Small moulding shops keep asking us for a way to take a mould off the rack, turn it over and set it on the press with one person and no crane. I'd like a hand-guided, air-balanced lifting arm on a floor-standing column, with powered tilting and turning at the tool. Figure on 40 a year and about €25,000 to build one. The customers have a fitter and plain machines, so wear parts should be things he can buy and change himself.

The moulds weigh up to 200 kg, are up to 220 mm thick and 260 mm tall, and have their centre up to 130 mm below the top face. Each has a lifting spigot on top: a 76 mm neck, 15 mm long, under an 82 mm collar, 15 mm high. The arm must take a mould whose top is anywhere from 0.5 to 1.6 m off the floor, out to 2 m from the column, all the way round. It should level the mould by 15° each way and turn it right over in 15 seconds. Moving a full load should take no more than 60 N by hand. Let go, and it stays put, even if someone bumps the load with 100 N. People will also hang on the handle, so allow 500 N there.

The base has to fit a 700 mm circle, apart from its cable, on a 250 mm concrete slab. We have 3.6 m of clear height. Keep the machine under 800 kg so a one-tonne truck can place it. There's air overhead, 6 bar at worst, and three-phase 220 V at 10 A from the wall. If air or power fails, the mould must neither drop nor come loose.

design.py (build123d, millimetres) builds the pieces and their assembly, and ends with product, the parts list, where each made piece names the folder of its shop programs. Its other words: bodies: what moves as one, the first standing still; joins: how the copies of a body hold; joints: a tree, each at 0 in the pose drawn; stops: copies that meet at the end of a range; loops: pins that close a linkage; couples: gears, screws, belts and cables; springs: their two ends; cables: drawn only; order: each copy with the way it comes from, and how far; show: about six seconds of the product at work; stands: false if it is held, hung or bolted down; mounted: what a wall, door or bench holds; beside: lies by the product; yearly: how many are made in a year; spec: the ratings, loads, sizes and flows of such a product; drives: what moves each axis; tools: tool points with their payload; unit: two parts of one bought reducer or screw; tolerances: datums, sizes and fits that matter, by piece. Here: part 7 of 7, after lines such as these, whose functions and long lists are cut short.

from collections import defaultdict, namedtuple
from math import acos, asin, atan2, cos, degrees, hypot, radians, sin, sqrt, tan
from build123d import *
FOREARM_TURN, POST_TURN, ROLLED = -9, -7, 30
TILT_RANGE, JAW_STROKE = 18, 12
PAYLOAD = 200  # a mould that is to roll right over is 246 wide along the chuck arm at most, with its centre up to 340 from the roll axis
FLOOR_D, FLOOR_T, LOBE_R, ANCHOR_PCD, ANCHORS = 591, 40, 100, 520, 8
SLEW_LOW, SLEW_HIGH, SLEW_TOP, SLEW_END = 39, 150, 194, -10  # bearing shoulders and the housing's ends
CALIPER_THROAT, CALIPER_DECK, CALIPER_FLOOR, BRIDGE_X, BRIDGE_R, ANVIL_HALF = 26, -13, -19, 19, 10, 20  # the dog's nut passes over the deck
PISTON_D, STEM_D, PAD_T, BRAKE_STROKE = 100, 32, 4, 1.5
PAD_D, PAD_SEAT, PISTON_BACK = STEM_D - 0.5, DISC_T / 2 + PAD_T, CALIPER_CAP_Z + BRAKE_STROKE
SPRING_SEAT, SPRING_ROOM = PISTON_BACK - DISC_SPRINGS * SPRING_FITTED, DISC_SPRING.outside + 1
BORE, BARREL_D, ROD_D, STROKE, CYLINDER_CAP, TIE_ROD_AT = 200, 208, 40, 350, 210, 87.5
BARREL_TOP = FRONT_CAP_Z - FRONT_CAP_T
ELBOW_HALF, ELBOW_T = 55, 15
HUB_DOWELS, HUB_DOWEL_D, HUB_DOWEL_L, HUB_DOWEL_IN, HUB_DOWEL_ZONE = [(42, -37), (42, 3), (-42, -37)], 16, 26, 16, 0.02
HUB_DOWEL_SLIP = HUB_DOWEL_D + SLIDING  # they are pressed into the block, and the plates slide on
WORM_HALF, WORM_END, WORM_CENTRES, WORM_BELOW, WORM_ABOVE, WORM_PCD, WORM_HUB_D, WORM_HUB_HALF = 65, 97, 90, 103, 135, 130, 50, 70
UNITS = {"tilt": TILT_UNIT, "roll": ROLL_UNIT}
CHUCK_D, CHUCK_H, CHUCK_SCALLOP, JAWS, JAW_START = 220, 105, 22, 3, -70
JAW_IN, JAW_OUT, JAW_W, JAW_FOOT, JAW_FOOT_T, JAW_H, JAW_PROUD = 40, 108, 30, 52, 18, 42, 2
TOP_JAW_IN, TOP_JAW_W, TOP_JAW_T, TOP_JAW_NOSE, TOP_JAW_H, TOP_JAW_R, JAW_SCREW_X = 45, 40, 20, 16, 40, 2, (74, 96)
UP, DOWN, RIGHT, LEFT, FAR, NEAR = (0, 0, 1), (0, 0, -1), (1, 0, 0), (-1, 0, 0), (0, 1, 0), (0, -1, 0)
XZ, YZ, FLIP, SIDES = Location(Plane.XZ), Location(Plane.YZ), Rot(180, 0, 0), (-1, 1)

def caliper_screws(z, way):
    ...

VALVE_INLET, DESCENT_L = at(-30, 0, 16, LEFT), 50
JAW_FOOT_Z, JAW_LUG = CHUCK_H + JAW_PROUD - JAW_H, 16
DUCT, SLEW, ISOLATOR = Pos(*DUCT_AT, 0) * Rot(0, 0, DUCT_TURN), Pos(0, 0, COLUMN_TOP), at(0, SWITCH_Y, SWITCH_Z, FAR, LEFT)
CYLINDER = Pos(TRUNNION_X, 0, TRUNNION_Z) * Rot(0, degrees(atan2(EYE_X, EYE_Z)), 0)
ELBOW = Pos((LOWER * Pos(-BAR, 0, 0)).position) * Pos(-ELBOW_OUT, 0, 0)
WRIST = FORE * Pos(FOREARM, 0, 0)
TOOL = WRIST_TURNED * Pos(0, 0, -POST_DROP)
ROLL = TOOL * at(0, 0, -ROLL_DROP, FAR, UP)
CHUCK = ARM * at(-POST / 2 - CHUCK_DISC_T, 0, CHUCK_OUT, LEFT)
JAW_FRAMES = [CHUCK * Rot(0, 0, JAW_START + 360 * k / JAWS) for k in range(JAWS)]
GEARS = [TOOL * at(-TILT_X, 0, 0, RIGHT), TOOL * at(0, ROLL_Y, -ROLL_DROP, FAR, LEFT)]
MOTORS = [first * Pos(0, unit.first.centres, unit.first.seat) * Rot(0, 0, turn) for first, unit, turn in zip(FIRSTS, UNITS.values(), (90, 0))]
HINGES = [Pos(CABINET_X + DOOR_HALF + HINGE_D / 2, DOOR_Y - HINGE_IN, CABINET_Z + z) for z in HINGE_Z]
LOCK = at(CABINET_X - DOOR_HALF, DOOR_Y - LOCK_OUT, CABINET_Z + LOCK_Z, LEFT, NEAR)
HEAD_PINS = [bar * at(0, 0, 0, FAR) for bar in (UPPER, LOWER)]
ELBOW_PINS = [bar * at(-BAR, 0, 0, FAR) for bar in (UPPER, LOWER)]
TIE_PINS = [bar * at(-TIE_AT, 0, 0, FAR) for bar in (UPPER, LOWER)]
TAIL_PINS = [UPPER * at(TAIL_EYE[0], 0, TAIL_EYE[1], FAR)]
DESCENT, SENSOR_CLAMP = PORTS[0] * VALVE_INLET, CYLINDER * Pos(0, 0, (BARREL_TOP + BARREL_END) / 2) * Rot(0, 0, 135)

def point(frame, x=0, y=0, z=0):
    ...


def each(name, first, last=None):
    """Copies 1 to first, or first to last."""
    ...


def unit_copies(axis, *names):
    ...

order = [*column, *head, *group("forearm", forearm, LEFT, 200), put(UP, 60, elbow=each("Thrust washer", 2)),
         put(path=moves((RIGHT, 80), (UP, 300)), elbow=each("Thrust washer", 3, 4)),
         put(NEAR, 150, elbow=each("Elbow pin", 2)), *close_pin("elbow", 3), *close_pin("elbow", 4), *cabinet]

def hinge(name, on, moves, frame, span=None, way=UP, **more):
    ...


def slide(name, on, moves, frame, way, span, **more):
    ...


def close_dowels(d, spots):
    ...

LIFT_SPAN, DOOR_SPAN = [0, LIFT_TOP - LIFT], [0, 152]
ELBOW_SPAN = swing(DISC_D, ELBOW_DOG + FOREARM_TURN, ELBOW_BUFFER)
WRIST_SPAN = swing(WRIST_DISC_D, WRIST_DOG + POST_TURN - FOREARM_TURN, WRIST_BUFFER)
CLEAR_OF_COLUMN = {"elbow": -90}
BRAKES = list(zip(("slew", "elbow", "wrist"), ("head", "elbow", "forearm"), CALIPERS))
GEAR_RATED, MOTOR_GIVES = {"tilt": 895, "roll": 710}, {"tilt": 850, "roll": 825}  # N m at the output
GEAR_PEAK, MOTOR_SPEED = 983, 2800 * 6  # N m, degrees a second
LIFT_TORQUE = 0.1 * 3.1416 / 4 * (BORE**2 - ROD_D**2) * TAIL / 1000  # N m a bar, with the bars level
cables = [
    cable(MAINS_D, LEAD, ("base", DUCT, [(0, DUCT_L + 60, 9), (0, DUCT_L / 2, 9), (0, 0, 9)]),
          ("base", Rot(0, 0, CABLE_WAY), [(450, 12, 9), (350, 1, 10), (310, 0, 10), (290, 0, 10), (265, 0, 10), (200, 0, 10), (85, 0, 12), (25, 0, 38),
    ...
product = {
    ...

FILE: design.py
    "joints": [
        hinge("slew", "base", "head", SLEW * Pos(0, 0, SLEW_HIGH), after=CLEAR_OF_COLUMN, holds_by=["Brake pad-4", "Slew disc-1"]),
        hinge("lift", "head", "upper bar", HEAD_PINS[0], LIFT_SPAN, after=CLEAR_OF_COLUMN),
        hinge("lower pivot", "head", "lower bar", HEAD_PINS[1]),
        hinge("elbow pivot", "upper bar", "elbow", ELBOW_PINS[0]),
        hinge("tie pivot", "upper bar", "tie links", TIE_PINS[0]),
        hinge("trunnion", "head", "cylinder", CYLINDER, way=FAR),
        slide("stroke", "cylinder", "rod", CYLINDER * Pos(0, 0, BARREL_TOP), DOWN, [0, STROKE]),
        hinge("elbow", "elbow", "forearm", ELBOW, ELBOW_SPAN, after={"lift": 24, "wrist": -10}, holds_by=["Brake pad-5", "Elbow disc-1"]),
        hinge("wrist", "forearm", "post", WRIST, WRIST_SPAN, after=CLEAR_OF_COLUMN, holds_by=["Brake pad-6", "Wrist disc-1"]),
        hinge("tilt", "post", "cradle", TOOL, [-TILT_RANGE, TILT_RANGE], RIGHT, after=CLEAR_OF_COLUMN),
        hinge("roll", "cradle", "chuck arm", ROLL, [-180 - ROLLED, 180 - ROLLED], after=CLEAR_OF_COLUMN),
        *(slide(f"jaw {k}", "chuck arm", f"jaw {k}", jaw * Pos(JAW_SCREW_X[0], 0, JAW_FOOT_Z + JAW_FOOT_T / 2), LEFT, [0, JAW_STROKE])
          for k, jaw in enumerate(JAW_FRAMES, 1)),
        *(joint for axis, on, gear, motor in zip(("tilt", "roll"), ("post", "cradle"), GEARS, MOTORS)
          for joint in (hinge(f"{axis} worm", on, f"{axis} worm", gear * Pos(0, WORM_CENTRES, 0), way=RIGHT),
                        hinge(f"{axis} rotor", on, f"{axis} rotor", motor))),
        *(slide(f"{axis} float", on, f"{axis} caliper", frame * caliper_screws(0, UP)[0], UP, [0, BRAKE_STROKE], after={f"{axis} brake": -BRAKE_STROKE},
                holds_by=[f"Brake pad-{k}", f"{axis.title()} disc-1"]) for k, (axis, on, frame) in enumerate(BRAKES, 4)),
        *(slide(f"{axis} brake", f"{axis} caliper", f"{axis} brake", frame * Pos(0, 0, CALIPER_FLOOR), UP, [-BRAKE_STROKE, 0]) for axis, _, frame in BRAKES),
        hinge("door", "head", "door", HINGES[0], DOOR_SPAN),
        hinge("lock", "door", "lock cam", LOCK, [-90, 0], holds_by=["Lock barrel-1", "Lock knob-1"])],
    "loops": [{"between": pair_, "at": point(pin), "axis": list(FAR)} for pair_, pin in (
        (["lower bar", "elbow"], ELBOW_PINS[1]), (["lower bar", "tie links"], TIE_PINS[1]), (["rod", "upper bar"], TAIL_PINS[0]))],
    "couples": [couple for axis, unit in UNITS.items() for couple in (
        {"follows": f"{axis} worm", "drive": axis, "ratio": unit.large.teeth, "between": unit_copies(axis, "Middle worm", "Worm wheel"), "unit": True},
        {"follows": f"{axis} rotor", "drive": f"{axis} worm", "ratio": unit.small.teeth, "between": unit_copies(axis, "Input worm", "Middle worm"), "unit": True})],
    "stops": [*({"joint": "lift", "at": end, "between": ["Piston rod-1", f"Cylinder {cap} cap-1"]} for cap, end in zip(("front", "rear"), LIFT_SPAN)),
              *({"joint": joint, "at": end, "between": [f"Stop dog-{k}", f"{joint.title()} buffer-{side}"]}
                for k, joint, span, sides in ((1, "elbow", ELBOW_SPAN, (1, 2)), (2, "wrist", WRIST_SPAN, (2, 1))) for end, side in zip(span, sides)),
              *({"joint": "tilt", "at": s * TILT_RANGE, "between": ["Hanger-1", "Fork cap-1"]} for s in SIDES)],
    "springs": [{"copy": f"Brake spring-{k}", "from": [f"{axis} caliper", point(frame, z=SPRING_SEAT)], "to": [f"{axis} brake", point(frame, z=PISTON_BACK)]}
                for k, (axis, _, frame) in enumerate(BRAKES, 1)],
    "drives": [  # The lift's brake is its rod lock, the jaws' their check valve and springs; the three swivels are pushed by hand
        {"joint": "lift", "by": ["Cylinder barrel-1", "Piston rod-1"], "rated": round(6 * LIFT_TORQUE), "peak": round(7 * LIFT_TORQUE), "speed": 15,
         "brake": True},
        *({"joint": axis, "by": unit_copies(axis, "Motor frame", "Motor rotor"), "rated": min(GEAR_RATED[axis], MOTOR_GIVES[axis]), "peak": GEAR_PEAK,
           "speed": MOTOR_SPEED / unit.small.teeth / unit.large.teeth, "brake": True} for axis, unit in UNITS.items()),
        *({"joint": f"jaw {k}", "by": ["Chuck body-1", f"Base jaw-{k}"], "rated": 9000, "peak": 10500, "speed": JAW_STROKE, "brake": True}
          for k in range(1, JAWS + 1))],
    "tools": [{"on": "Chuck body-1", "at": point(CHUCK, z=CHUCK_H + JAW_PROUD + TOP_JAW_H), "payload_kg": PAYLOAD}],
    "tolerances": {
        # Each pair is screwed together, drilled and reamed for its dowels as one, and match-marked; the holes are masked for coating.
        "together": [["Elbow disc", "Elbow spindle"], ["Wrist disc", "Wrist hub"], ["Near side", "Head floor"], ["Far side", "Head floor"]],
        # The elbow's dowel holes are blind in both pieces: each three are bored at one holding, to a close position.
        "Elbow block": close_dowels(HUB_DOWEL_D, [[x, s * (ELBOW_HALF - HUB_DOWEL_IN / 2), z] for x, z in HUB_DOWELS for s in SIDES]),
        **{f"{side} elbow plate": close_dowels(HUB_DOWEL_SLIP, [[x, z, ELBOW_T / 2] for x, z in HUB_DOWELS]) for side in ("Near", "Far")}},
    "cables": cables,
    "order": order,
    "show": [{"move": {"elbow": -95, "wrist": 30}, "seconds": 1.3},
             {"move": {"roll": -ROLLED, "tilt": -8, **{f"jaw {k}": JAW_STROKE for k in range(1, JAWS + 1)}}, "seconds": 0.7},
             {"move": {"lift": 48, "tilt": 12}, "seconds": 1.4},
             {"move": {"slew": 70, "elbow": -165, "wrist": -90, "roll": -ROLLED - 90}, "seconds": 1.8},
             {"move": {"lift": 22, "tilt": 0}, "seconds": 1}],
    "stands": False,
    "mounted": ["Floor plate-1", *each("Anchor stud", ANCHORS)],
    "beside": ["Floor duct-1"],
    "spec": {"grams": 700000,
             "volts": 220, "watts": 1500,
             "loads": [{"on": "Chuck body-1", "newtons": round(9.81 * PAYLOAD), "way": list(DOWN)}, {"in": "Air receiver-1", "bar": 7},
                       {"in": "Caliper body-1", "bar": 7}],
             "flows": [{"of": "air", "bar": 7, "in": point(DESCENT, z=DESCENT_L - 3),
                        "out": point(CYLINDER, 45 - CYLINDER_CAP / 2, 0, BARREL_TOP + 2), "bore": 10}]},
}
